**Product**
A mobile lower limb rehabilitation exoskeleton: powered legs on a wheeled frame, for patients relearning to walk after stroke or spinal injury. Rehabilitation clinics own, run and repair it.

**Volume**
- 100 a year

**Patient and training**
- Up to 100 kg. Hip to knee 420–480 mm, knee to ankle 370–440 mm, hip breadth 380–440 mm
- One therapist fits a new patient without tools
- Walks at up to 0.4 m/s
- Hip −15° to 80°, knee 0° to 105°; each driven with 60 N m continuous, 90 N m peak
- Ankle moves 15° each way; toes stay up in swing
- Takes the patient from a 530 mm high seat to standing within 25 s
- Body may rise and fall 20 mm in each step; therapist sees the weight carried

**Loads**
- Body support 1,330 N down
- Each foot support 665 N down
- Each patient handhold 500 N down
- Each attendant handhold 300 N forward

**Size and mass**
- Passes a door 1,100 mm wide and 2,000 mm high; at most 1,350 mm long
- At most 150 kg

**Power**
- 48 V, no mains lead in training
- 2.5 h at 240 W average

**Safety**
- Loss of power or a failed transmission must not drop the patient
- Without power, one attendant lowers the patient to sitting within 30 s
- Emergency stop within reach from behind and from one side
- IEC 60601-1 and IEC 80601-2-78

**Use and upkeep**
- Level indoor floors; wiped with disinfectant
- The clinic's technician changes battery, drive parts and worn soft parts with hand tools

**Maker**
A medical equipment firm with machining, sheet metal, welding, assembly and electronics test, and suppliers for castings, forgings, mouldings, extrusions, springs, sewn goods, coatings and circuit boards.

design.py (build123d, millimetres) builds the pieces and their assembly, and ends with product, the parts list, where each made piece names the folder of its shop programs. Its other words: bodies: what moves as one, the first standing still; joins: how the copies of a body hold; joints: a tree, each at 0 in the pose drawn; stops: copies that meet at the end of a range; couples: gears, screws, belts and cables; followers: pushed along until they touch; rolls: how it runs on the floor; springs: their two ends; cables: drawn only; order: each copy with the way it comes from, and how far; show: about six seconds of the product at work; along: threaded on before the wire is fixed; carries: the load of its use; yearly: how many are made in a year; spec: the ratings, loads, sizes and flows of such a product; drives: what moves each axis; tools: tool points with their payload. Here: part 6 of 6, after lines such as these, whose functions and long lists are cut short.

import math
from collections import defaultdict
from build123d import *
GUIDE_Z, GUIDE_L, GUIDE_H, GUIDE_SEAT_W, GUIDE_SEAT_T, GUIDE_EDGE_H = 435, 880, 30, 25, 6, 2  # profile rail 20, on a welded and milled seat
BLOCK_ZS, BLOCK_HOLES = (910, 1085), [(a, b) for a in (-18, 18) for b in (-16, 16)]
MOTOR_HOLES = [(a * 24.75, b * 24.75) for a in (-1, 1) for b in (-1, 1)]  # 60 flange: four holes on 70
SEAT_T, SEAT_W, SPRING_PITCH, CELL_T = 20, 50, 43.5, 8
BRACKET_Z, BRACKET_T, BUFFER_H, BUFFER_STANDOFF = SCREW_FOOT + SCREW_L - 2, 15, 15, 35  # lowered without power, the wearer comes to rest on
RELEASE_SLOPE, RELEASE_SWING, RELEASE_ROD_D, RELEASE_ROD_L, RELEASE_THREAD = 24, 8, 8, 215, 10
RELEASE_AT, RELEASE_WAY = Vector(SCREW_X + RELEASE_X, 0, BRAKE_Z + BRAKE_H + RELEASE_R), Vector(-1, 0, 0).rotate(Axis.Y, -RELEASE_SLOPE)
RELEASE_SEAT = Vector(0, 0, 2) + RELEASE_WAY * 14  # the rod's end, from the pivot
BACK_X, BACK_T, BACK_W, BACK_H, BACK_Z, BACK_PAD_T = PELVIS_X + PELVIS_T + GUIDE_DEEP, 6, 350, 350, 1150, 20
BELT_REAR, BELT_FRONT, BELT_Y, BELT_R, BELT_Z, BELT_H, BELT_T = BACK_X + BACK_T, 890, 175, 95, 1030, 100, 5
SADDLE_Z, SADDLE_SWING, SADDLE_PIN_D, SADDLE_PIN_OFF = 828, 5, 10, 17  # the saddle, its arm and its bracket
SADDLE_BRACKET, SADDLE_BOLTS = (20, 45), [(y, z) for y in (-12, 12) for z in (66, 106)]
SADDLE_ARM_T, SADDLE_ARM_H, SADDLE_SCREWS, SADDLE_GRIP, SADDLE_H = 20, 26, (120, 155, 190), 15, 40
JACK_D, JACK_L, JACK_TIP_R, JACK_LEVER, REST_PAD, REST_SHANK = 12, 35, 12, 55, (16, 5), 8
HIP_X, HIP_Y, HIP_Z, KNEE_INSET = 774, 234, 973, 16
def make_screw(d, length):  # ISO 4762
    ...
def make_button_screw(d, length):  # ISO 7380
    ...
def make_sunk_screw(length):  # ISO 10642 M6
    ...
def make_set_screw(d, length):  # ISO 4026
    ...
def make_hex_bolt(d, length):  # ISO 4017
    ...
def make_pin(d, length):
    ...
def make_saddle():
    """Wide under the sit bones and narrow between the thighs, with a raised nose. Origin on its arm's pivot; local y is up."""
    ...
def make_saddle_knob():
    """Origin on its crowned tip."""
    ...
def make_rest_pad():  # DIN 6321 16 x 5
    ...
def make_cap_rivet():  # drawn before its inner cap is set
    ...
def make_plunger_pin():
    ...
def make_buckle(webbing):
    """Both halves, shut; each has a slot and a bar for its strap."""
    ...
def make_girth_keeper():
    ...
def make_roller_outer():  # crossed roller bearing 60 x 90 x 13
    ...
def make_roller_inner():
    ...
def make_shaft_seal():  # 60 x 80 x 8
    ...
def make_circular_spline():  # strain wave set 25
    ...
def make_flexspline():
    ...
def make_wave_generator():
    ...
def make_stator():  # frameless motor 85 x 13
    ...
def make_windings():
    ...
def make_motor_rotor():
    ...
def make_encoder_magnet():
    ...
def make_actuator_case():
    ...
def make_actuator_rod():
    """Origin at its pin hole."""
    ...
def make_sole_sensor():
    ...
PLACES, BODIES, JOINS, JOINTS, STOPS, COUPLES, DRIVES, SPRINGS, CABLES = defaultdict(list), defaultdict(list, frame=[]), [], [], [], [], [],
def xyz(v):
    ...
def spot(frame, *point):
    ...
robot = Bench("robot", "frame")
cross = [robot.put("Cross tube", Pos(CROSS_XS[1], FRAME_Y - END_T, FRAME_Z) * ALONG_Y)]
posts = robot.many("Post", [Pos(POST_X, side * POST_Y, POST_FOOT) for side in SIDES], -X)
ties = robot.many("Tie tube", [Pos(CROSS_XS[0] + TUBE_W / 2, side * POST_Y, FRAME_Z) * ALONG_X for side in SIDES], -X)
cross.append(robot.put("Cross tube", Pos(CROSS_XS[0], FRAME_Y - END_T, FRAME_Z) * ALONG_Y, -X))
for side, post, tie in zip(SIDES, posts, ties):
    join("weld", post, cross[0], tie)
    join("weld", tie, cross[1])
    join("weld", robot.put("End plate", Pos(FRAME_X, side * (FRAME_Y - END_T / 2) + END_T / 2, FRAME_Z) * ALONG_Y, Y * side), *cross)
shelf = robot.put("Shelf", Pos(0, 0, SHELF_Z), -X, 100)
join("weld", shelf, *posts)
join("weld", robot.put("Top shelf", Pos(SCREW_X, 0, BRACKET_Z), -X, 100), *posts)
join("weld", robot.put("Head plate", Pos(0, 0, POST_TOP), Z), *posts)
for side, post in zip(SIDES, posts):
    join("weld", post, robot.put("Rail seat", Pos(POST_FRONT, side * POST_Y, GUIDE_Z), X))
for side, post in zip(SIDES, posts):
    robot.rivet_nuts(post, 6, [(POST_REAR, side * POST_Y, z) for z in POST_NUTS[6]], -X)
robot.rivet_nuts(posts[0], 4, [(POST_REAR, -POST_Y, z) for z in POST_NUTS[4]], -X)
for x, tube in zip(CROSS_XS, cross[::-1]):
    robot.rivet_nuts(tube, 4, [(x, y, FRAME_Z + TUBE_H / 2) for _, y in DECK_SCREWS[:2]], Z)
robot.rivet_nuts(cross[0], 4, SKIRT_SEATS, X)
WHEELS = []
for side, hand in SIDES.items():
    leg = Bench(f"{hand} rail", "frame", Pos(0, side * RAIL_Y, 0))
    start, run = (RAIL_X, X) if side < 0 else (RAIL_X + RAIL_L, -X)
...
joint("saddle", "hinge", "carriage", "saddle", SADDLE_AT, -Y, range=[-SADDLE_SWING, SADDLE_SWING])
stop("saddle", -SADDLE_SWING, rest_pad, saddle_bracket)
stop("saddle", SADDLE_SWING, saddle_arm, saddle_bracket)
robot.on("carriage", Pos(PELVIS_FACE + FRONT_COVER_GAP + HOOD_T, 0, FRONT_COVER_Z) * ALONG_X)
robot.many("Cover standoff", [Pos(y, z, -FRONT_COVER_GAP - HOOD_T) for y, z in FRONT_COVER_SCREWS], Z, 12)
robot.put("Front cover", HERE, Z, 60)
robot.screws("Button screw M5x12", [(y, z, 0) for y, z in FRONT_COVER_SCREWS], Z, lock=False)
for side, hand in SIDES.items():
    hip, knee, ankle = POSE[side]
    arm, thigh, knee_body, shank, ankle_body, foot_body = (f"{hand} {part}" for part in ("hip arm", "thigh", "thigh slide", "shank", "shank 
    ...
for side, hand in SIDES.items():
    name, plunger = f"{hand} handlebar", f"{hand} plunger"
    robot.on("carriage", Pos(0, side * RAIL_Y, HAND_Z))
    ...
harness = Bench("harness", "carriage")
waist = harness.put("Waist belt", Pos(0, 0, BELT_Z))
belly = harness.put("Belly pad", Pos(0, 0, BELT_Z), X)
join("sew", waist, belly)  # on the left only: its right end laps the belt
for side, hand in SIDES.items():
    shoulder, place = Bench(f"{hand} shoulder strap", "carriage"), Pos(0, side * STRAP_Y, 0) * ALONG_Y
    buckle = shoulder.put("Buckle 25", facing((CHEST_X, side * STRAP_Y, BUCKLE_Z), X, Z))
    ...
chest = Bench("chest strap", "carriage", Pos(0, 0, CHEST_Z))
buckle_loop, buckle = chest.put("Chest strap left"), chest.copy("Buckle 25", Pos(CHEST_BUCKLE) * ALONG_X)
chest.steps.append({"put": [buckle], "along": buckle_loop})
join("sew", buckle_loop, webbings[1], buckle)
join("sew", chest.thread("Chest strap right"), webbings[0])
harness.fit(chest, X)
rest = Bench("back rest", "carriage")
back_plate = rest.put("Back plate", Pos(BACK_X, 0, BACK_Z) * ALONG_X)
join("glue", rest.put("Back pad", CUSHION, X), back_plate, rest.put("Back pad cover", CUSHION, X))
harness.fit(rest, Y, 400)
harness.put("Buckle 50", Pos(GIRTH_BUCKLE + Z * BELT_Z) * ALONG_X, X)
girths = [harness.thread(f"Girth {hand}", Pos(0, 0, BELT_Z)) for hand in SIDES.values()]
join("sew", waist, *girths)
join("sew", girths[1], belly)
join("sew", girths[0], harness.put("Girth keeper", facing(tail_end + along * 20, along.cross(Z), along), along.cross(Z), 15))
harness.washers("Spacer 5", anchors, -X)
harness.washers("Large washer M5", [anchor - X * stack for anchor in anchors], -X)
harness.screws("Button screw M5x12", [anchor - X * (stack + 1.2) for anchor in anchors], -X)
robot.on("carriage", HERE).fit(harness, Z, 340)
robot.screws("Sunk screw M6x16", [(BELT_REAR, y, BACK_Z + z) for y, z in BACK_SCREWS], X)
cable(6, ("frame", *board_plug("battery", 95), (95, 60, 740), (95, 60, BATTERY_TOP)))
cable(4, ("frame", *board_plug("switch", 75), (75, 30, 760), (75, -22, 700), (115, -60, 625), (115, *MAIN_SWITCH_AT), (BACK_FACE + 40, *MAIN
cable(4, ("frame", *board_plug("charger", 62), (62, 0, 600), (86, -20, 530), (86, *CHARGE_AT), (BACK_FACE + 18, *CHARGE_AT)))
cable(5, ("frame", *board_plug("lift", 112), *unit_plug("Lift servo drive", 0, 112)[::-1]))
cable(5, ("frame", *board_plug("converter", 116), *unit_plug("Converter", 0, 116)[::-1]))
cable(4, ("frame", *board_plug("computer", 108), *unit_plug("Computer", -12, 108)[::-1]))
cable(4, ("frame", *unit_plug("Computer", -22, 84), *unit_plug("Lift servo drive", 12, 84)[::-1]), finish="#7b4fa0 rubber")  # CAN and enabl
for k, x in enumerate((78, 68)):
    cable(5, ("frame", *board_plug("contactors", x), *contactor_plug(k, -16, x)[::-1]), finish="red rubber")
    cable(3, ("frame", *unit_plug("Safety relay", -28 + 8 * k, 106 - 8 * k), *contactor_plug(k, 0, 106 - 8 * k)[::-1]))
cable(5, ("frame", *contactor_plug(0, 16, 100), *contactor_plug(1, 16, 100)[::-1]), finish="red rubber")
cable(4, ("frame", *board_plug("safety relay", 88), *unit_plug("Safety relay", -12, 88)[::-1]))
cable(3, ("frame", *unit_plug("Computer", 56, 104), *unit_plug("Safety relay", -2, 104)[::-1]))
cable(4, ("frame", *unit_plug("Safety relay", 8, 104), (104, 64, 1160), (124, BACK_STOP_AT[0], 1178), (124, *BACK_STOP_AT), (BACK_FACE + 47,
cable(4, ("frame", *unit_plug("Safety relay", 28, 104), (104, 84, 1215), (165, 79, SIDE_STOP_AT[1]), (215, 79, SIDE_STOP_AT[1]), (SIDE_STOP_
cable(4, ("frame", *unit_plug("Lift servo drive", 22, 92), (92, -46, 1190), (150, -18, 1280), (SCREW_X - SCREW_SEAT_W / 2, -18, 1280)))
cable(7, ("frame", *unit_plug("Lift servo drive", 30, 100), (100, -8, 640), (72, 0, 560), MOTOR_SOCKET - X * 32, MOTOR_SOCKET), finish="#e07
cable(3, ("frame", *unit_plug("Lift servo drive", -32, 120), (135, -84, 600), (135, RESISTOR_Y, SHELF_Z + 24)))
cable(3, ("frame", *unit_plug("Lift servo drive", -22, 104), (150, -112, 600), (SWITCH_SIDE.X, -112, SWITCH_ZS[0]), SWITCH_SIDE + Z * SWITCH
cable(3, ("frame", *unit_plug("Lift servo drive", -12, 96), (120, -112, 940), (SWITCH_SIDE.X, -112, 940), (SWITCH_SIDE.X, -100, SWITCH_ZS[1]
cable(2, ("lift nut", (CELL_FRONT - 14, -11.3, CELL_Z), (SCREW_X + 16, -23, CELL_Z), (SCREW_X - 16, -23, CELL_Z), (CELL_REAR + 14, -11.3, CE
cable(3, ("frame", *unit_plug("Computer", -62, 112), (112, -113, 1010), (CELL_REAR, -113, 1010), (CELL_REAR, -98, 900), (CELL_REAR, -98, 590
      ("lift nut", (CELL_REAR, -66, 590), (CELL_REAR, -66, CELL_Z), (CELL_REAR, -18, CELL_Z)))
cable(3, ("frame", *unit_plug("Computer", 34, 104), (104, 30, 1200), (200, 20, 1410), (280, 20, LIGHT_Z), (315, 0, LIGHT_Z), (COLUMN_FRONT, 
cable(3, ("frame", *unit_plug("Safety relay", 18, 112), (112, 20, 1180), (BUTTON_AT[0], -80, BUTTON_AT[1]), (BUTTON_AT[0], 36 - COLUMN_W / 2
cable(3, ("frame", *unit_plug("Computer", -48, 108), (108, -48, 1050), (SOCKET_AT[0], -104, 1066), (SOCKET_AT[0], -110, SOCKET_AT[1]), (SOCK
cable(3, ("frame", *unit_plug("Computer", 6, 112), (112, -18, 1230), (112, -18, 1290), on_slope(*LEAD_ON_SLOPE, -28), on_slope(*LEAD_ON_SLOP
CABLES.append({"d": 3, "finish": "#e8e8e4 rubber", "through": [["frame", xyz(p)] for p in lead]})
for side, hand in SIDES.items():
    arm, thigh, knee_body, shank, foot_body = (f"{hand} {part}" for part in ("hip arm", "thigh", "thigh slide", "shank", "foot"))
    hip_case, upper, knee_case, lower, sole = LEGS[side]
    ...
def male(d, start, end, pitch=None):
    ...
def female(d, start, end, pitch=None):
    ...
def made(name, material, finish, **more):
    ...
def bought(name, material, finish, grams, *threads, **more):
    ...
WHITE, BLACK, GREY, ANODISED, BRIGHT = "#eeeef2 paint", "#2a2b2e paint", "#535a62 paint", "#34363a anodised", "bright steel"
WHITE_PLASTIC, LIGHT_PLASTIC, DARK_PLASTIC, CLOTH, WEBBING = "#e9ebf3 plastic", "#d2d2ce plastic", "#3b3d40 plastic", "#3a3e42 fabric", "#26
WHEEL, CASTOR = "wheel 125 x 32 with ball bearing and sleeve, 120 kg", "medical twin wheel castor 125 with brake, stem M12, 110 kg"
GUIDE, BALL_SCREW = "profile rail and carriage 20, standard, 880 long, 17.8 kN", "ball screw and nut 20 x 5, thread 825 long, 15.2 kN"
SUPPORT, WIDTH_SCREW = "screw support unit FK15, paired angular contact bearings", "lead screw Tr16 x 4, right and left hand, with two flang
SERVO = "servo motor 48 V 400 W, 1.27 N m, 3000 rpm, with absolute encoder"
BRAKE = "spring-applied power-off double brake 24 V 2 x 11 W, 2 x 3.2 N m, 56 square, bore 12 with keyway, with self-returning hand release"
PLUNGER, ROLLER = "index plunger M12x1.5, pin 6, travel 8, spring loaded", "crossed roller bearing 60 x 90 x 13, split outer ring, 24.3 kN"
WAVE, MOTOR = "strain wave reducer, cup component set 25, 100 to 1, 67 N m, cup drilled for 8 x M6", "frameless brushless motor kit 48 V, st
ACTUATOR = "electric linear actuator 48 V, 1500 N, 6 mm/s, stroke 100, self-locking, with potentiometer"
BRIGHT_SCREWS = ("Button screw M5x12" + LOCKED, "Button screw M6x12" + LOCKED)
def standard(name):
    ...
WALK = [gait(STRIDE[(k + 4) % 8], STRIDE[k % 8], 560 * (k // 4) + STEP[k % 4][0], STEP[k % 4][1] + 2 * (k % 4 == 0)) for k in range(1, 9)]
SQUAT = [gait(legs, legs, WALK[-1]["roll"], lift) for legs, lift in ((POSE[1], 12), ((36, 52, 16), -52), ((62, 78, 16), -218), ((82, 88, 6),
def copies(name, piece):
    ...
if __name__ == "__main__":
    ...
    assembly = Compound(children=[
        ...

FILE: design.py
        *copies("Index plunger pin", make_plunger_pin()),  # Index plunger pin
        *copies("Buckle 25", make_buckle(25)),  # Buckle 25
        *copies("Buckle 38", make_buckle(38)),  # Buckle 38
        *copies("Buckle 50", make_buckle(50)),  # Buckle 50
        *copies("Saddle", make_saddle()),  # Saddle
        *copies("Saddle knob", make_saddle_knob()),  # Saddle knob
        *copies("Saddle pin", make_pin(SADDLE_PIN_D, SADDLE_BRACKET[1])),  # Saddle pin
        *copies("Rest pad", make_rest_pad()),  # Rest pad
        *copies("Girth keeper", make_girth_keeper()),  # Girth keeper
        *copies("Cap rivet", make_cap_rivet()),  # Cap rivet
        *copies("Output bearing outer ring", make_roller_outer()),  # Output bearing outer ring
        *copies("Output bearing inner ring", make_roller_inner()),  # Output bearing inner ring
        *copies("Shaft seal", make_shaft_seal()),  # Shaft seal
        *copies("Circular spline", make_circular_spline()),  # Circular spline
        *copies("Flexspline", make_flexspline()),  # Flexspline
        *copies("Wave generator", make_wave_generator()),  # Wave generator
        *copies("Motor stator", make_stator()),  # Motor stator
        *copies("Motor windings", make_windings()),  # Motor windings
        *copies("Motor rotor", make_motor_rotor()),  # Motor rotor
        *copies("Encoder magnet", make_encoder_magnet()),  # Encoder magnet
        *copies("Length actuator case", make_actuator_case()),  # Length actuator case
        *copies("Length actuator rod", make_actuator_rod()),  # Length actuator rod
        *copies("Sole sensor", make_sole_sensor()),  # Sole sensor
        *copies("Axle bolt M10x55, thread lock", make_hex_bolt(10, 55)),  # Axle bolt M10x55, thread lock
        *copies("Button screw M3x8, thread lock", make_button_screw(3, 8)),  # Button screw M3x8, thread lock
        *copies("Button screw M4x10", make_button_screw(4, 10)),  # Button screw M4x10
        *copies("Button screw M4x10, thread lock", make_button_screw(4, 10)),  # Button screw M4x10, thread lock
        *copies("Button screw M4x12, thread lock", make_button_screw(4, 12)),  # Button screw M4x12, thread lock
        *copies("Button screw M4x16", make_button_screw(4, 16)),  # Button screw M4x16
        *copies("Button screw M4x8", make_button_screw(4, 8)),  # Button screw M4x8
        *copies("Button screw M5x12", make_button_screw(5, 12)),  # Button screw M5x12
        *copies("Button screw M5x12, thread lock", make_button_screw(5, 12)),  # Button screw M5x12, thread lock
        *copies("Button screw M5x20, thread lock", make_button_screw(5, 20)),  # Button screw M5x20, thread lock
        *copies("Button screw M5x8, thread lock", make_button_screw(5, 8)),  # Button screw M5x8, thread lock
        *copies("Button screw M6x12, thread lock", make_button_screw(6, 12)),  # Button screw M6x12, thread lock
        *copies("Button screw M6x16, thread lock", make_button_screw(6, 16)),  # Button screw M6x16, thread lock
        *copies("Button screw M8x16, thread lock", make_button_screw(8, 16)),  # Button screw M8x16, thread lock
        *copies("Button screw M8x20, thread lock", make_button_screw(8, 20)),  # Button screw M8x20, thread lock
        *copies("Screw M10x20, thread lock", make_screw(10, 20)),  # Screw M10x20, thread lock
        *copies("Screw M3x10", make_screw(3, 10)),  # Screw M3x10
        *copies("Screw M3x12", make_screw(3, 12)),  # Screw M3x12
        *copies("Screw M4x10", make_screw(4, 10)),  # Screw M4x10
        *copies("Screw M4x10, thread lock", make_screw(4, 10)),  # Screw M4x10, thread lock
        *copies("Screw M4x16, thread lock", make_screw(4, 16)),  # Screw M4x16, thread lock
        *copies("Screw M4x20", make_screw(4, 20)),  # Screw M4x20
        *copies("Screw M4x20, thread lock", make_screw(4, 20)),  # Screw M4x20, thread lock
        *copies("Screw M4x25", make_screw(4, 25)),  # Screw M4x25
        *copies("Screw M4x6", make_screw(4, 6)),  # Screw M4x6
        *copies("Screw M4x6, thread lock", make_screw(4, 6)),  # Screw M4x6, thread lock
        *copies("Screw M4x65, thread lock", make_screw(4, 65)),  # Screw M4x65, thread lock
        *copies("Screw M5x12, thread lock", make_screw(5, 12)),  # Screw M5x12, thread lock
        *copies("Screw M5x16, thread lock", make_screw(5, 16)),  # Screw M5x16, thread lock
        *copies("Screw M5x20, thread lock", make_screw(5, 20)),  # Screw M5x20, thread lock
        *copies("Screw M5x25, thread lock", make_screw(5, 25)),  # Screw M5x25, thread lock
        *copies("Screw M5x35, thread lock", make_screw(5, 35)),  # Screw M5x35, thread lock
        *copies("Screw M6x10", make_screw(6, 10)),  # Screw M6x10
        *copies("Screw M6x12, thread lock", make_screw(6, 12)),  # Screw M6x12, thread lock
        *copies("Screw M6x16, thread lock", make_screw(6, 16)),  # Screw M6x16, thread lock
        *copies("Screw M6x20, thread lock", make_screw(6, 20)),  # Screw M6x20, thread lock
        *copies("Screw M6x25, thread lock", make_screw(6, 25)),  # Screw M6x25, thread lock
        *copies("Screw M6x30, thread lock", make_screw(6, 30)),  # Screw M6x30, thread lock
        *copies("Screw M6x60, thread lock", make_screw(6, 60)),  # Screw M6x60, thread lock
        *copies("Screw M6x70, thread lock", make_screw(6, 70)),  # Screw M6x70, thread lock
        *copies("Screw M8x25, thread lock", make_screw(8, 25)),  # Screw M8x25, thread lock
        *copies("Screw M8x35, thread lock", make_screw(8, 35)),  # Screw M8x35, thread lock
        *copies("Set screw M4x6, thread lock", make_set_screw(4, 6)),  # Set screw M4x6, thread lock
        *copies("Set screw M6x6, thread lock", make_set_screw(6, 6)),  # Set screw M6x6, thread lock
        *copies("Sunk screw M6x16, thread lock", make_sunk_screw(16)),  # Sunk screw M6x16, thread lock
    ])

product = {
    "name": "Mobile lower limb rehabilitation exoskeleton",
    "yearly": 100,
    "pieces": {
        "Base rail": made("Base rail", "mild steel S235", WHITE),
        "Side block": made("Side block", "mild steel S235", WHITE),
        "Rail pad": made("Rail pad", "mild steel S235", WHITE),
        "Fork block": made("Fork block", "mild steel S235", WHITE),
        "Castor boss": made("Castor boss", "mild steel S235", WHITE),
        "Fork cheek": made("Fork cheek", "mild steel S235", WHITE),
        "Rail cap": made("Rail cap", "ABS", DARK_PLASTIC),
        "Cross tube": made("Cross tube", "mild steel S235", BLACK),
        "Tie tube": made("Tie tube", "mild steel S235", BLACK),
        "End plate": made("End plate", "mild steel S235", BLACK),
        "Post": made("Post", "mild steel S235", BLACK),
        "Shelf": made("Shelf", "mild steel S235", BLACK),
        "Top shelf": made("Top shelf", "mild steel S235", BLACK),
        "Rail seat": made("Rail seat", "mild steel S235", BLACK),
        "Head plate": made("Head plate", "mild steel S235", BLACK),
        "Deck": made("Deck", "ABS", DARK_PLASTIC),
        "Belt guard": made("Belt guard", "aluminium 5052-H32", "aluminium"),
        "Support seat": made("Support seat", "aluminium 6061-T6", ANODISED),
        "Spring seat": made("Spring seat", "aluminium 6061-T6", ANODISED, threads=[female(10, (x, 0, 0), (x, 0, SEAT_T)) for x in SPRING_XS]),
        "Switch flag": made("Switch flag", "mild steel S235", "zinc steel"),
        "Float rod": made("Float rod", "stainless steel 303", BRIGHT, threads=[male(10, (0, 0, -3), (0, 0, -18))]),
        "Stop sleeve": made("Stop sleeve", "acetal (POM)", "white plastic"),
        "Float spring": made("Float spring", "spring steel", "blackened steel"),
        "Carriage lug": made("Carriage lug", "aluminium 6061-T6", ANODISED),
        "Top bracket": made("Top bracket", "aluminium 6061-T6", ANODISED),
        "Release rod": made("Release rod", "stainless steel 303", BRIGHT, threads=[male(RELEASE_ROD_D, (0, 0, end), (0, 0, abs(end - RELEASE_THREAD - 3))) for end in (0, RELEASE_ROD_L)]),
        "Carriage plate": made("Carriage plate", "aluminium 6061-T6", ANODISED),
        "Slot blade": made("Slot blade", "aluminium 6061-T6", ANODISED),
        "Tray": made("Tray", "aluminium 5052-H32", "aluminium"),
        "Safety board": made("Safety board", "FR4", "green"),
        "Column shell": made("Column shell", "aluminium 5052-H32", WHITE, inside=BLACK),
        "Crown": made("Crown", "aluminium 5052-H32", GREY),
        "Roof": made("Roof", "aluminium 5052-H32", GREY),
        "Back panel": made("Back panel", "aluminium 5052-H32", WHITE),
        "Handle brace": made("Handle brace", "aluminium 5052-H32", "aluminium"),
        "Push handle": made("Push handle", "mild steel S235", WHITE),
        "Handle standoff": made("Handle standoff", "mild steel S235", WHITE),
        "Holster": made("Holster", "ABS", LIGHT_PLASTIC),
        "Dock bracket": made("Dock bracket", "mild steel S235", WHITE),
        "Dock": made("Dock", "ABS", "#1c1c1e plastic"),
        "Dock lip": made("Dock lip", "ABS", "#1c1c1e plastic"),
        "Pelvis plate": made("Pelvis plate", "aluminium 6061-T6", ANODISED),
        "Pelvis hood": made("Pelvis hood", "ABS", DARK_PLASTIC),
        "Front cover": made("Front cover", "ABS", DARK_PLASTIC),
        "Rod guide": made("Rod guide", "aluminium 6061-T6", ANODISED),
        "Hip arm": made("Hip arm", "aluminium 6061-T6", ANODISED),
        "Hand frame": made("Hand frame", "aluminium 6061-T6", ANODISED),
        "Knuckle right": made("Knuckle right", "aluminium 6061-T6", ANODISED),
        "Knuckle left": made("Knuckle left", "aluminium 6061-T6", ANODISED),
        "Handlebar root right": made("Handlebar root right", "mild steel S235", BLACK),
        "Handlebar root left": made("Handlebar root left", "mild steel S235", BLACK),
        "Handlebar": made("Handlebar", "structural steel S355", BLACK),
        "Clamp base": made("Clamp base", "aluminium 6061-T6", ANODISED),
        "Clamp cap": made("Clamp cap", "aluminium 6061-T6", ANODISED),
        "Back plate": made("Back plate", "aluminium 5052-H32", ANODISED),
        "Back pad": made("Back pad", "foam", "grey foam"),
        "Back pad cover": made("Back pad cover", "fabric", CLOTH),
        "Side strap": made("Side strap", "fabric", WEBBING),
        "Waist belt": made("Waist belt", "fabric", CLOTH),
        "Belly pad": made("Belly pad", "fabric", CLOTH),
        "Girth right": made("Girth right", "fabric", WEBBING),
        "Girth left": made("Girth left", "fabric", WEBBING),
        "Saddle bracket": made("Saddle bracket", "aluminium 7075-T6", ANODISED),
        "Saddle arm": made("Saddle arm", "aluminium 6061-T6", ANODISED),
        "Shoulder pad": made("Shoulder pad", "fabric", CLOTH),
        "Shoulder webbing": made("Shoulder webbing", "fabric", "#e4e4e4 fabric"),
        "Chest strap right": made("Chest strap right", "fabric", WEBBING),
        "Chest strap left": made("Chest strap left", "fabric", WEBBING),
        "Hip ring right": made("Hip ring right", "aluminium 7075-T6", ANODISED),
        "Hip ring left": made("Hip ring left", "aluminium 7075-T6", ANODISED),
        "Knee ring right": made("Knee ring right", "aluminium 7075-T6", ANODISED),
        "Knee ring left": made("Knee ring left", "aluminium 7075-T6", ANODISED),
        "Gear housing": made("Gear housing", "aluminium 6061-T6", ANODISED),
        "Motor housing": made("Motor housing", "aluminium 6061-T6", ANODISED),
        "Bearing plate": made("Bearing plate", "aluminium 6061-T6", "aluminium"),
        "Tail cap": made("Tail cap", "aluminium 6061-T6", ANODISED),
        "Output hub": made("Output hub", "alloy steel 42CrMo4", "blackened steel"),
        "Output flange": made("Output flange", "alloy steel 42CrMo4", "nickel"),
        "Rotor shaft": made("Rotor shaft", "stainless steel 303", BRIGHT),
        "Angle rod": made("Angle rod", "brass C360", "brass"),
        "Magnet holder": made("Magnet holder", "brass C360", "brass"),
        "Flexspline washer": made("Flexspline washer", "stainless steel 304", BRIGHT),
        "Driver board": made("Driver board", "FR4", "green"),
        "Thermal gap pad": made("Thermal gap pad", "silicone", "#8fb4d8 rubber"),
        "Thigh plate": made("Thigh plate", "aluminium 7075-T6", ANODISED),
        "Shank plate": made("Shank plate", "aluminium 7075-T6", ANODISED),
        "Thigh slide": made("Thigh slide", "aluminium 7075-T6", ANODISED),
        "Shank slide": made("Shank slide", "aluminium 7075-T6", ANODISED),
        "Slide bridge": made("Slide bridge", "phosphor bronze", "bronze"),
        "Actuator post": made("Actuator post", "aluminium 6061-T6", ANODISED),
        "Thigh shell right": made("Thigh shell right", "ABS", DARK_PLASTIC),
        "Thigh shell left": made("Thigh shell left", "ABS", DARK_PLASTIC),
        "Shank shell right": made("Shank shell right", "ABS", DARK_PLASTIC),
        "Shank shell left": made("Shank shell left", "ABS", DARK_PLASTIC),
        "Thigh panel": made("Thigh panel", "ABS", WHITE_PLASTIC),
        "Shank panel": made("Shank panel", "ABS", WHITE_PLASTIC),
        "Thigh cuff bracket": made("Thigh cuff bracket", "aluminium 5052-H32", ANODISED),
        "Shank cuff bracket": made("Shank cuff bracket", "aluminium 5052-H32", ANODISED),
        "Cuff spacer": made("Cuff spacer", "aluminium 5052-H32", ANODISED),
        "Thigh cuff pad": made("Thigh cuff pad", "fabric", CLOTH),
        "Shank cuff pad": made("Shank cuff pad", "fabric", CLOTH),
        "Shin pad": made("Shin pad", "foam", CLOTH),
        "Thigh cuff strap": made("Thigh cuff strap", "fabric", WEBBING),
        "Shank cuff strap": made("Shank cuff strap", "fabric", WEBBING),
        "Buckle guard": made("Buckle guard", "ABS", WHITE_PLASTIC),
        "Strap tab": made("Strap tab", "rubber EPDM", "#e6e6e2 rubber"),
        "Toe tab": made("Toe tab", "rubber EPDM", "#c9c9c4 rubber"),
        "Foot plate": made("Foot plate", "aluminium 6061-T6", ANODISED),
        "Midsole": made("Midsole", "foam", "#222325 foam"),
        "Sole": made("Sole", "rubber NR", "black rubber"),
        "Ankle upright right": made("Ankle upright right", "aluminium 7075-T6", ANODISED),
        "Ankle upright left": made("Ankle upright left", "aluminium 7075-T6", ANODISED),
        "Ankle pin": made("Ankle pin", "alloy steel 42CrMo4", "nickel"),
        "Heel cup": made("Heel cup", "leather", "#26262a leather"),
        "Toe flap right": made("Toe flap right", "fabric", CLOTH),
        "Toe flap left": made("Toe flap left", "fabric", CLOTH),
        "Under flap right": made("Under flap right", "fabric", CLOTH),
        "Under flap left": made("Under flap left", "fabric", CLOTH),
        "Instep strap": made("Instep strap", "fabric", WEBBING),
        "Ankle spring right": made("Ankle spring right", "spring steel", "zinc steel"),
        "Ankle spring left": made("Ankle spring left", "spring steel", "zinc steel"),
        "Insert M4": {"bought": "INSERT M4x6"},
        "Short insert M4": {"bought": "INSERT M4x4"},
        "Clinch nut": {"bought": "CLINCH M4"},
        "Dome nut": {"bought": "DIN1587 M10", "finish": WHITE},
        "Washer M6": {"bought": "ISO7089 M6"},
        "Limit pin": bought("hardened dowel pin 8 m6 x 20, steel, ISO 8734", "hardened steel", "ground steel", 7.8),
        "Pivot pin": bought("hardened dowel pin 10 m6 x 60, steel, ISO 8734", "hardened steel", "ground steel", 36.7),
        "Rivet nut M4": bought("blind rivet nut M4, flat head, sheet 0.5-3, steel", "steel", "zinc steel", 1.4, female(4, (0, 0, -5.6), (0, 0, -10))),
        "Rivet nut M6": bought("blind rivet nut M6, flat head, sheet 0.5-3, steel", "steel", "zinc steel", 4.3, female(6, (0, 0, -7.4), (0, 0, -14))),
        "Large washer M4": bought("large washer 4.3 x 12 x 1, ISO 7093", "steel", "blackened steel", 0.8),
        "Large washer M5": bought("large washer 5.3 x 20 x 1.2", "steel", "blackened steel", 2.7),
        "Large washer M6": bought("large washer 6.4 x 18 x 1.6, ISO 7093", "steel", "blackened steel", 2.8),
        "Large washer M8": bought("large washer 8.4 x 24 x 2, ISO 7093", "steel", "zinc steel", 6.2),
        "Spacer 4": bought("spacer 4.3 x 9 x 2", "steel", "zinc steel", 0.8),
        "Spacer 5": bought("spacer 5.3 x 8 x 6", "steel", "zinc steel", 1.3),

        "Spacer 6": bought("spacer 6.4 x 10 x 4", "steel", "zinc steel", 1.5),
        "Wave washer": bought("wave spring washer for bearing 6001, 27.6 x 23 x 0.3, 40 N", "spring steel", BRIGHT, 0.431, flexible=True),
        "Angle rod bush": bought("plain polymer bush 3 x 4.5 x 3", "acetal", "#d8cf9a plastic", 0.05),
        "Ankle shim": bought("PTFE shim washer 16.2 x 28 x 0.4", "PTFE", "white plastic", 0.4),
        "Spring post M8": bought("grooved anchor post for tension springs 10 x 38, stud M8 with locking patch", "steel", "blackened steel", 28, male(8, (0, 0, 0), (0, 0, -9))),
        "Spring post M6": bought("grooved anchor post for tension springs 8 x 15.5, stud M6 with locking patch", "steel", "blackened steel", 9, male(6, (0, 0, 0), (0, 0, -9))),
        "Cable clip": bought("nylon P-clip 6 mm, 10 wide, M4", "PA6", "black plastic", 0.8),
        "Cable saddle": bought("self-adhesive cable clip 26 x 26 for a 6 mm cable", "PA6", "black plastic", 1.5),
        "Torque gauge": bought("semiconductor strain gauge half bridge 1000 ohm, gauge factor 130, potted, 8 x 12", "polyimide and silicone", "#c9892a plastic", 0.3),
        "E-clip": {"bought": "DIN6799 9"},
        "Bore circlip": bought("bore circlip DIN 472 32 x 1.2, groove 33.7 x 1.3", "spring steel", "blackened spring steel", 2.277, flexible=True),
        "Bearing spacer": bought("shim ring 15 x 19 x 1.2", "steel", BRIGHT, 1),
        "Bearing 6002 inner ring": {"bought": "BEARING 6002"},
        "Bearing 6002 outer ring": {"bought": "BEARING 6002"},
        "Bearing 6001 inner ring": {"bought": "BEARING 6001"},
        "Bearing 6001 outer ring": {"bought": "BEARING 6001"},
        "Parallel key": bought("parallel key DIN 6885 A 4 x 4 x 10", "steel", BRIGHT, 1.1),
        "Spring pin": bought("slotted spring pin ISO 8752 3 x 10, heavy duty, 6.32 kN", "spring steel", "oiled spring steel", 0.326, flexible=True),
        "Ball screw key": bought("parallel key DIN 6885 A 4 x 4 x 20", "steel", BRIGHT, 2.4),
        "Motor key": bought("parallel key DIN 6885 A 5 x 5 x 20", "steel", BRIGHT, 3.7),
        "Stop washer": bought("large washer 6.4 x 20 x 2", "steel", BRIGHT, 4),
        "Rod washer": bought("large washer 6.4 x 26 x 2", "steel", BRIGHT, 8),
        "Board spacer": bought("spacer 3.2 x 6 x 5", "aluminium", "aluminium", 0.3),
        "Tray spacer": bought("spacer 6.4 x 12 x 50", "aluminium", "aluminium", 11),
        "Brace spacer": bought("spacer 6.4 x 16 x 35", "aluminium", "aluminium", 16),
        "Hood standoff": bought("hexagon standoff M5 x 100, male and female", "aluminium", "aluminium", 21, male(5, (0, 0, 0), (0, 0, -7)), female(5, (0, 0, 100), (0, 0, 86))),
        "Cover standoff": bought("hexagon standoff M5 x 40, male and female", "aluminium", "aluminium", 8, male(5, (0, 0, 0), (0, 0, -7)), female(5, (0, 0, 40), (0, 0, 26))),
        "Skirt standoff": bought("hexagon standoff M4 x 30, male and female, stud 12", "aluminium", "aluminium", 3.4, male(4, (0, 0, 0), (0, 0, -12)), female(4, (0, 0, 30), (0, 0, 16))),
        "Buffer standoff": bought("hexagon standoff M6 x 35, male and female, stud 10", "aluminium", "aluminium", 8, male(6, (0, 0, 0), (0, 0, -10)), female(6, (0, 0, BUFFER_STANDOFF), (0, 0, BUFFER_STANDOFF - 14))),
        "Post knob": bought("knurled thumb screw M6 x 10, head 24", "PA6 and steel", "black plastic", 13, male(6, (0, 0, 0), (0, 0, -10))),
        "Float bush": bought("sintered bronze bush 12 x 16 x 25", "bronze", "bronze", 15),
        "Rod bush": bought("wrapped PTFE-lined bush 20 x 23 x 25", "bronze", "bronze", 19),
        "Lead screw bush": bought("wrapped PTFE-lined bush 16 x 18 x 25", "bronze", "bronze", 10),
        "Ankle bush": bought("wrapped PTFE-lined bush 16 x 18 x 25", "bronze", "bronze", 10),
        "Grip": bought("foam rubber handle grip for 28 tube, 236 long", "rubber", "#38383a rubber", 45),
        "Slot trim": bought("edge trim profile for 2 mm sheet, 1.9 m", "PVC", "black plastic", 16),
        "Socket cap": bought("protective cap M12", "PA6", "black plastic", 2, female(12, (0, 0, -5), (0, 0, 0), 1)),
        "Link node": bought("CAN node 24 V with a 48 V 2 A actuator driver and three sensor inputs, self-adhesive", "PA6", "black plastic", 32),
        "Handle plug": bought("domed tube plug 30", "rubber", WHITE_PLASTIC, 5),
        "Grip plug": bought("handlebar end plug 24, head 36", "rubber", DARK_PLASTIC, 6),
        "Grommet": bought("cable grommet, split, bore 6, for a 12 mm hole", "rubber", "black rubber", 0.6),
        "Cap grommet": bought("slide-in cable grommet, split, bore 6, for a slot 10 x 18", "rubber", "black rubber", 0.8),
        "Small grommet": bought("cable grommet, split, bore 3.5, for a 12 mm hole", "rubber", "black rubber", 0.7),
        "Buffer": bought("rubber buffer 25 x 15, 70 Shore A, on a steel plate with stud M6", "rubber", "black rubber", 17, male(6, (0, 0, 0), (0, 0, -8))),
        "Hole plug": bought("blanking grommet for a 20 mm hole", "rubber", "#535a62 rubber", 1.5),
        "Stop ring": bought("polyurethane buffer ring 12.5 x 27 x 8, 90 Shore A", "polyurethane", "#b5452a rubber", 3),
        "Wheel tyre": bought(WHEEL, "polyurethane", "#8d8f90 rubber", 170),
        "Wheel centre": bought(WHEEL, "PA6", "black plastic", 170),
        "Wheel sleeve": bought(WHEEL, "steel", BRIGHT, 60),
        "Castor stem": bought(CASTOR, "steel", BRIGHT, 130, male(12, (0, 0, 13), (0, 0, 0))),
        "Castor hood": bought(CASTOR, "PA6", "#c3c2bb plastic", 260),
        "Castor centres": bought(CASTOR, "PA6", "#c4c9d2 plastic", 260),
        "Castor tyre": bought(CASTOR, "polyurethane", "#70757c rubber", 90),
        "Profile rail": bought(GUIDE, "bearing steel", "ground steel", 1942),
        "Rail block": bought(GUIDE, "bearing steel", "ground steel", 300, *[female(5, (u, v, GUIDE_H), (u, v, GUIDE_H - 6)) for u, v in BLOCK_HOLES]),
        "Ball screw": bought(BALL_SCREW, "bearing steel", BRIGHT, 2015, male(15, (0, 0, -34), (0, 0, -46), 1)),
        "Ball nut": bought(BALL_SCREW, "bearing steel", "grey steel", 338),
        "Support unit housing": bought(SUPPORT, "steel", "blackened steel", 300),
        "Support unit races": bought(SUPPORT, "bearing steel", BRIGHT, 70),
        "Lock nut": bought("bearing lock nut M15 x 1", "steel", "blackened steel", 22, female(15, (0, 0, 0), (0, 0, 10), 1)),
        "Screw brake body": bought(BRAKE, "steel", "zinc steel", 930),
        "Screw brake rotor": bought(BRAKE, "steel", BRIGHT, 100),
        "Screw brake yoke": bought(BRAKE, "steel", "zinc steel", 38, female(RELEASE_ROD_D, RELEASE_SEAT + RELEASE_WAY * RELEASE_THREAD, RELEASE_SEAT - RELEASE_WAY * 2)),
        "Release knob": bought("ball knob DIN 319 32, M8, red", "bakelite", "red plastic", 24, female(RELEASE_ROD_D, (0, 0, 0), (0, 0, RELEASE_THREAD + 2))),
        "Motor pulley": bought("timing pulley HTD 5M, 18 teeth, 15 mm belt, bore 14 with keyway", "steel", "blackened steel", 80, female(4, (9.3, 0, 4), (13, 0, 4))),
        "Driven pulley": bought("timing pulley HTD 5M, 34 teeth, 15 mm belt, bore 12 with keyway", "aluminium", "aluminium", 108, female(4, (7.8, 0, 4), (13, 0, 4))),
        "Toothed belt": bought("timing belt HTD 330-5M-15, 5 mm pitch", "rubber", "black rubber", 20),
        "Lift motor case": bought(SERVO, "aluminium and steel", "black paint", 1400, *[female(5, (x, y, 0), (x, y, 10)) for x, y in MOTOR_HOLES]),
        "Lift motor rotor": bought(SERVO, "steel", BRIGHT, 400),
        "Load washer": bought("load washer 22 x 36 x 8, strain gauge load cell 2 kN", "stainless steel", BRIGHT, 38),
        "Limit switch": bought("inductive limit switch 24 V, block type", "PBT", "#e0a020 plastic", 30),
        "Battery": bought("lithium battery pack 48 V 15 Ah with protection board and thermistor", "lithium cells", "#2c5fa8 plastic", 4600),
        "Braking resistor": bought("braking resistor 10 ohm 100 W, aluminium housed", "aluminium", "aluminium", 220),
        "Computer": bought("fanless control computer 24 V 20 W with two CAN ports, watchdog contact, tilt sensor and external radio", "aluminium", "aluminium", 700),
        "Lift servo drive": bought("servo drive 48 V 15 A with CAN, enable input, two brake outputs, chopper and power-off dynamic brake 3 x 0.7 ohm", "aluminium", "black paint", 380),
        "Converter": bought("DC converter 48 V to 24 V 150 W", "aluminium", "aluminium", 300),
        "Safety relay": bought("safety relay 24 V 2 W, two channels, monitored reset, three safety contacts 6 A", "PA6", "#e8c520 plastic", 190),
        "Contactor": bought("DC contactor 60 V 50 A with mirror contact, coil 48 V 3 W with suppressor", "PA6", "black plastic", 150),
        "Start button": bought("lit push button 19 mm, 24 V", "stainless steel", "#56c47a plastic", 22, male(19, (0, 0, 0), (0, 0, -36), 1)),
        "Main switch": bought("latching main switch 19 mm, 48 V 20 A", "stainless steel", BRIGHT, 30, male(19, (0, 0, 0), (0, 0, -40), 1)),
        "Button nut": bought("panel nut M19 x 1", "brass", "nickel", 4, female(19, (0, 0, 0), (0, 0, 3), 1)),
        "Panel socket": bought("circular panel socket M12, 5 pins, 4 A, for a 16 mm hole", "brass", "nickel", 14, male(16, (0, 0, 0), (0, 0, -18), 1), male(12, (0, 0, 2), (0, 0, 8), 1)),
        "Charge socket": bought("circular power panel socket M12, T-coded, 63 V 12 A, for a 16 mm hole", "brass", "nickel", 16, male(16, (0, 0, 0), (0, 0, -18), 1), male(12, (0, 0, 2), (0, 0, 8), 1)),
        "Socket nut": bought("panel nut M16 x 1", "brass", "nickel", 3, female(16, (0, 0, 0), (0, 0, 3), 1)),
        "Emergency stop button": bought("emergency stop button 22 mm, head 40, 2 NC", "PA6", "red plastic", 56, male(22, (0, 0, 0), (0, 0, -47), 1)),
        "Stop button nut": bought("panel nut M22 x 1", "PA6", "grey plastic", 4, female(22, (0, 0, 0), (0, 0, 3), 1)),
        "Light strip": bought("flexible LED light strip 24 V 4 W, green", "silicone", "#5fe896 plastic", 25),
        "Pendant": bought("hand pendant 24 V with six keys", "ABS", LIGHT_PLASTIC, 120),
        "Pendant plug": bought("circular plug M12, 5 pins", "brass", "nickel", 14, female(12, (0, 0, -5), (0, 0, 0), 1)),
        "Attendant tablet": bought("tablet computer 10.5 inch", "aluminium and glass", "#35566e paint", 480),
        "Patient tablet": bought("tablet computer 10 inch, wireless, with its own battery 3.8 V 7 Ah", "aluminium and glass", "#20262a paint", 420),
        "Tablet arm": bought("jointed tablet arm with friction knuckles, post 26, sprung cradle clip", "aluminium", "black paint", 620),
        "Guide rod": bought("hardened and ground shaft 20 h6 x 243, one end tapped", "hardened steel", "chrome", 595, female(6, (0, 0, 0), (0, 0, 16))),
        "Width screw": bought(WIDTH_SCREW, "steel", BRIGHT, 900),
        "Width nut": bought(WIDTH_SCREW, "bronze", "bronze", 90),
        "Shaft collar": bought("shaft collar DIN 705 A 16", "steel", "blackened steel", 38, female(6, (8, 0, 6), (14, 0, 6))),
        "Width crank": bought("hand crank wheel 54, bore 10, with revolving handle", "aluminium", "black paint", 65, female(4, (5, 0, 4.5), (10, 0, 4.5))),
        "Index plunger body": bought(PLUNGER, "stainless steel", BRIGHT, 22, male(12, (0, 0, 0), (0, 0, -15), 1.5)),
        "Index plunger pin": bought(PLUNGER, "stainless steel", "#55565a steel", 30),
        "Buckle 25": bought("quick-release strap buckle for 25 mm webbing", "acetal", "black plastic", 11),
        "Buckle 38": bought("quick-release strap buckle for 38 mm webbing", "acetal", "black plastic", 20),
        "Buckle 50": bought("quick-release strap buckle for 50 mm webbing", "acetal", "black plastic", 32),
        "Saddle": bought("gait trainer saddle 190 x 150, padded pan with three M6 nuts, for 150 kg", "PA6 and steel", "#26272a plastic", 380, *(female(6, (x, 0, 0), (x, 13, 0)) for x in SADDLE_SCREWS)),
        "Saddle knob": bought("star grip screw 50, M12 x 35, with hardened crowned tip and locking patch", "PA6 and steel", "black plastic", 75, male(JACK_D, (0, 0, JACK_L), (0, 0, 2))),
        "Saddle pin": bought("hardened dowel pin 10 m6 x 45, steel, ISO 8734", "hardened steel", "ground steel", 27.5),
        "Rest pad": bought("hardened rest pad DIN 6321 16 x 5, shank 8", "hardened steel", "ground steel", 11),
        "Girth keeper": bought("sew-on strap keeper for 50 mm webbing", "acetal", "#cfd0d4 plastic", 12),
        "Cap rivet": bought("double cap rivet 10, stem 4, grip 7", "brass", "blackened steel", 1.2),
        "Output bearing outer ring": bought(ROLLER, "bearing steel", "ground steel", 173),
        "Output bearing inner ring": bought(ROLLER, "bearing steel", "ground steel", 127),
        "Shaft seal": bought("rotary shaft seal 60 x 80 x 8, type A, nbr", "rubber", "black rubber", 38.7),
        "Circular spline": bought(WAVE, "cast iron", "grey steel", 210),
        "Flexspline": bought(WAVE, "alloy steel", BRIGHT, 84),
        "Wave generator": bought(WAVE, "bearing steel", BRIGHT, 126),
        "Motor stator": bought(MOTOR, "laminated silicon steel", "steel", 164),
        "Motor windings": bought(MOTOR, "copper, potted", "copper", 171),
        "Motor rotor": bought(MOTOR, "steel ring with neodymium magnets", "nickel", 120),
        "Encoder magnet": bought("solid diametral disc magnet 6 x 2.5, N38, for the absolute encoder", "neodymium", "nickel", 0.53),
        "Length actuator case": bought(ACTUATOR, "aluminium and zinc", "aluminium", 380),
        "Length actuator rod": bought(ACTUATOR, "stainless steel", "chrome", 90),
        "Sole sensor": bought("sole pressure sensor mat 5 V, four zones", "rubber", "black rubber", 85),
        **{name: {"bought": standard(name), "finish": "zinc steel" if name in BRIGHT_SCREWS else "blackened steel"} for name in PLACES if standard(name)},
    },
    "bodies": dict(BODIES),
    "joins": JOINS,
    "joints": JOINTS,
    "stops": STOPS,
    "couples": COUPLES,
    "followers": [{"joint": "saddle", "between": [rest_pad, saddle_knob], "toward": -1}],
    "springs": SPRINGS,
    "drives": DRIVES,
    "rolls": {"along": [1, 0, 0], "wheels": WHEELS},
    "tools": [{"on": back_plate, "at": [BACK_X + BACK_T, 0, BELT_Z], "payload_kg": 100}],  # the wearer is carried by saddle and harness, before this point
    "carries": [{"on": [saddle], "newtons": 1330}],

    # Rails. 48 V, 30 A peak: battery > main fuse on the safety board. The charge socket feeds the battery through its own fuse and a diode.
    #   48 V logic rail, 5 A: main fuse > 5 A fuse > main switch > converter and precharge.
    #   48 V motor rail, 30 A: main fuse > both contactors in series > safety board > 15 A fuses for the lift servo drive and for each leg cable, with its joint motors and length actuators.
    #   24 V, 6 A: converter > safety board > fuses of 2.5 A for the computer, 0.5 A for the safety relay and 1 A for each leg cable. 12 V and 3.3 V are made on each driver board.
    # Stop: each of the safety relay's two channels runs through one contact of both stop buttons and through the computer's watchdog contact. It stays dropped until the start button
    #   is pressed with both contactors' mirror contacts closed. One of its contacts precharges the motor rail through 10 ohm; the other two feed the contactors' coils from that rail.
    # Lift: the computer commands the servo drive by the violet CAN and enable cable. Motor and encoder: orange hybrid cable. Both screw brakes, braking resistor and both limit
    #   switches: the same drive. The brakes close when the motor rail drops, and when the motor's torque falls away under load, as it does if the belt fails.
    #   Lowering without power: lift the red knob behind the column. The dead drive shorts the motor through its dynamic brake, so 100 kg sink at 40 mm/s; let go, and the brakes close.
    # Hip and knee motors with their Hall sensors: the driver board in each tail cap, by three 1 mm2 wires and a lead through the bearing plate. The joint's absolute encoder is a chip on that board.
    # Leg cable (48 V, 24 V, CAN): safety board > hanging loop > slot > hip board > loop > thigh node > knee board > loop > shank node.
    # Length actuator with its potentiometer, the torque bridge (a half in each of the link's top pockets) and sole sensor: the node under each link's cover, each by its own lead.
    #   An actuator runs only while a pendant key is held, and its node limits the current to 150 N while it shortens the leg.
    # Load washers, pendant, light strip, attendant's tablet and the safety relay's state: computer. The patient's tablet runs on its own battery, by radio. There is no fan.
    "cables": CABLES,
    "order": robot.steps,
    "show": [*({"light": True, "move": move, "seconds": 0.45, "steady": True} for move in WALK),
             *({"move": move, "seconds": 0.45, "steady": True} for move in [*SQUAT, *SQUAT[-2::-1]])],
    "spec": {"grams": 115000, "volts": 48, "watts": 240, "run_hours": 2.5,
             "loads": [{"on": back_plate, "newtons": 1330, "way": [0, 0, -1], "at": [HIP_X, 0, BELT_Z]},
                       {"on": saddle, "newtons": 1330, "way": [0, 0, -1], "at": xyz(spot(perch.frame, HIP_X - SADDLE_AT.X, SADDLE_H, 0))},
                       *({"on": f"Foot plate-{k}", "newtons": 665, "way": [0, 0, -1]} for k in (1, 2)),
                       *({"on": f"Handlebar-{k}", "newtons": 500, "way": [0, 0, -1]} for k in (1, 2)),
                       *({"on": f"Push handle-{k}", "newtons": 300, "way": [1, 0, 0]} for k in (1, 2))]},
}
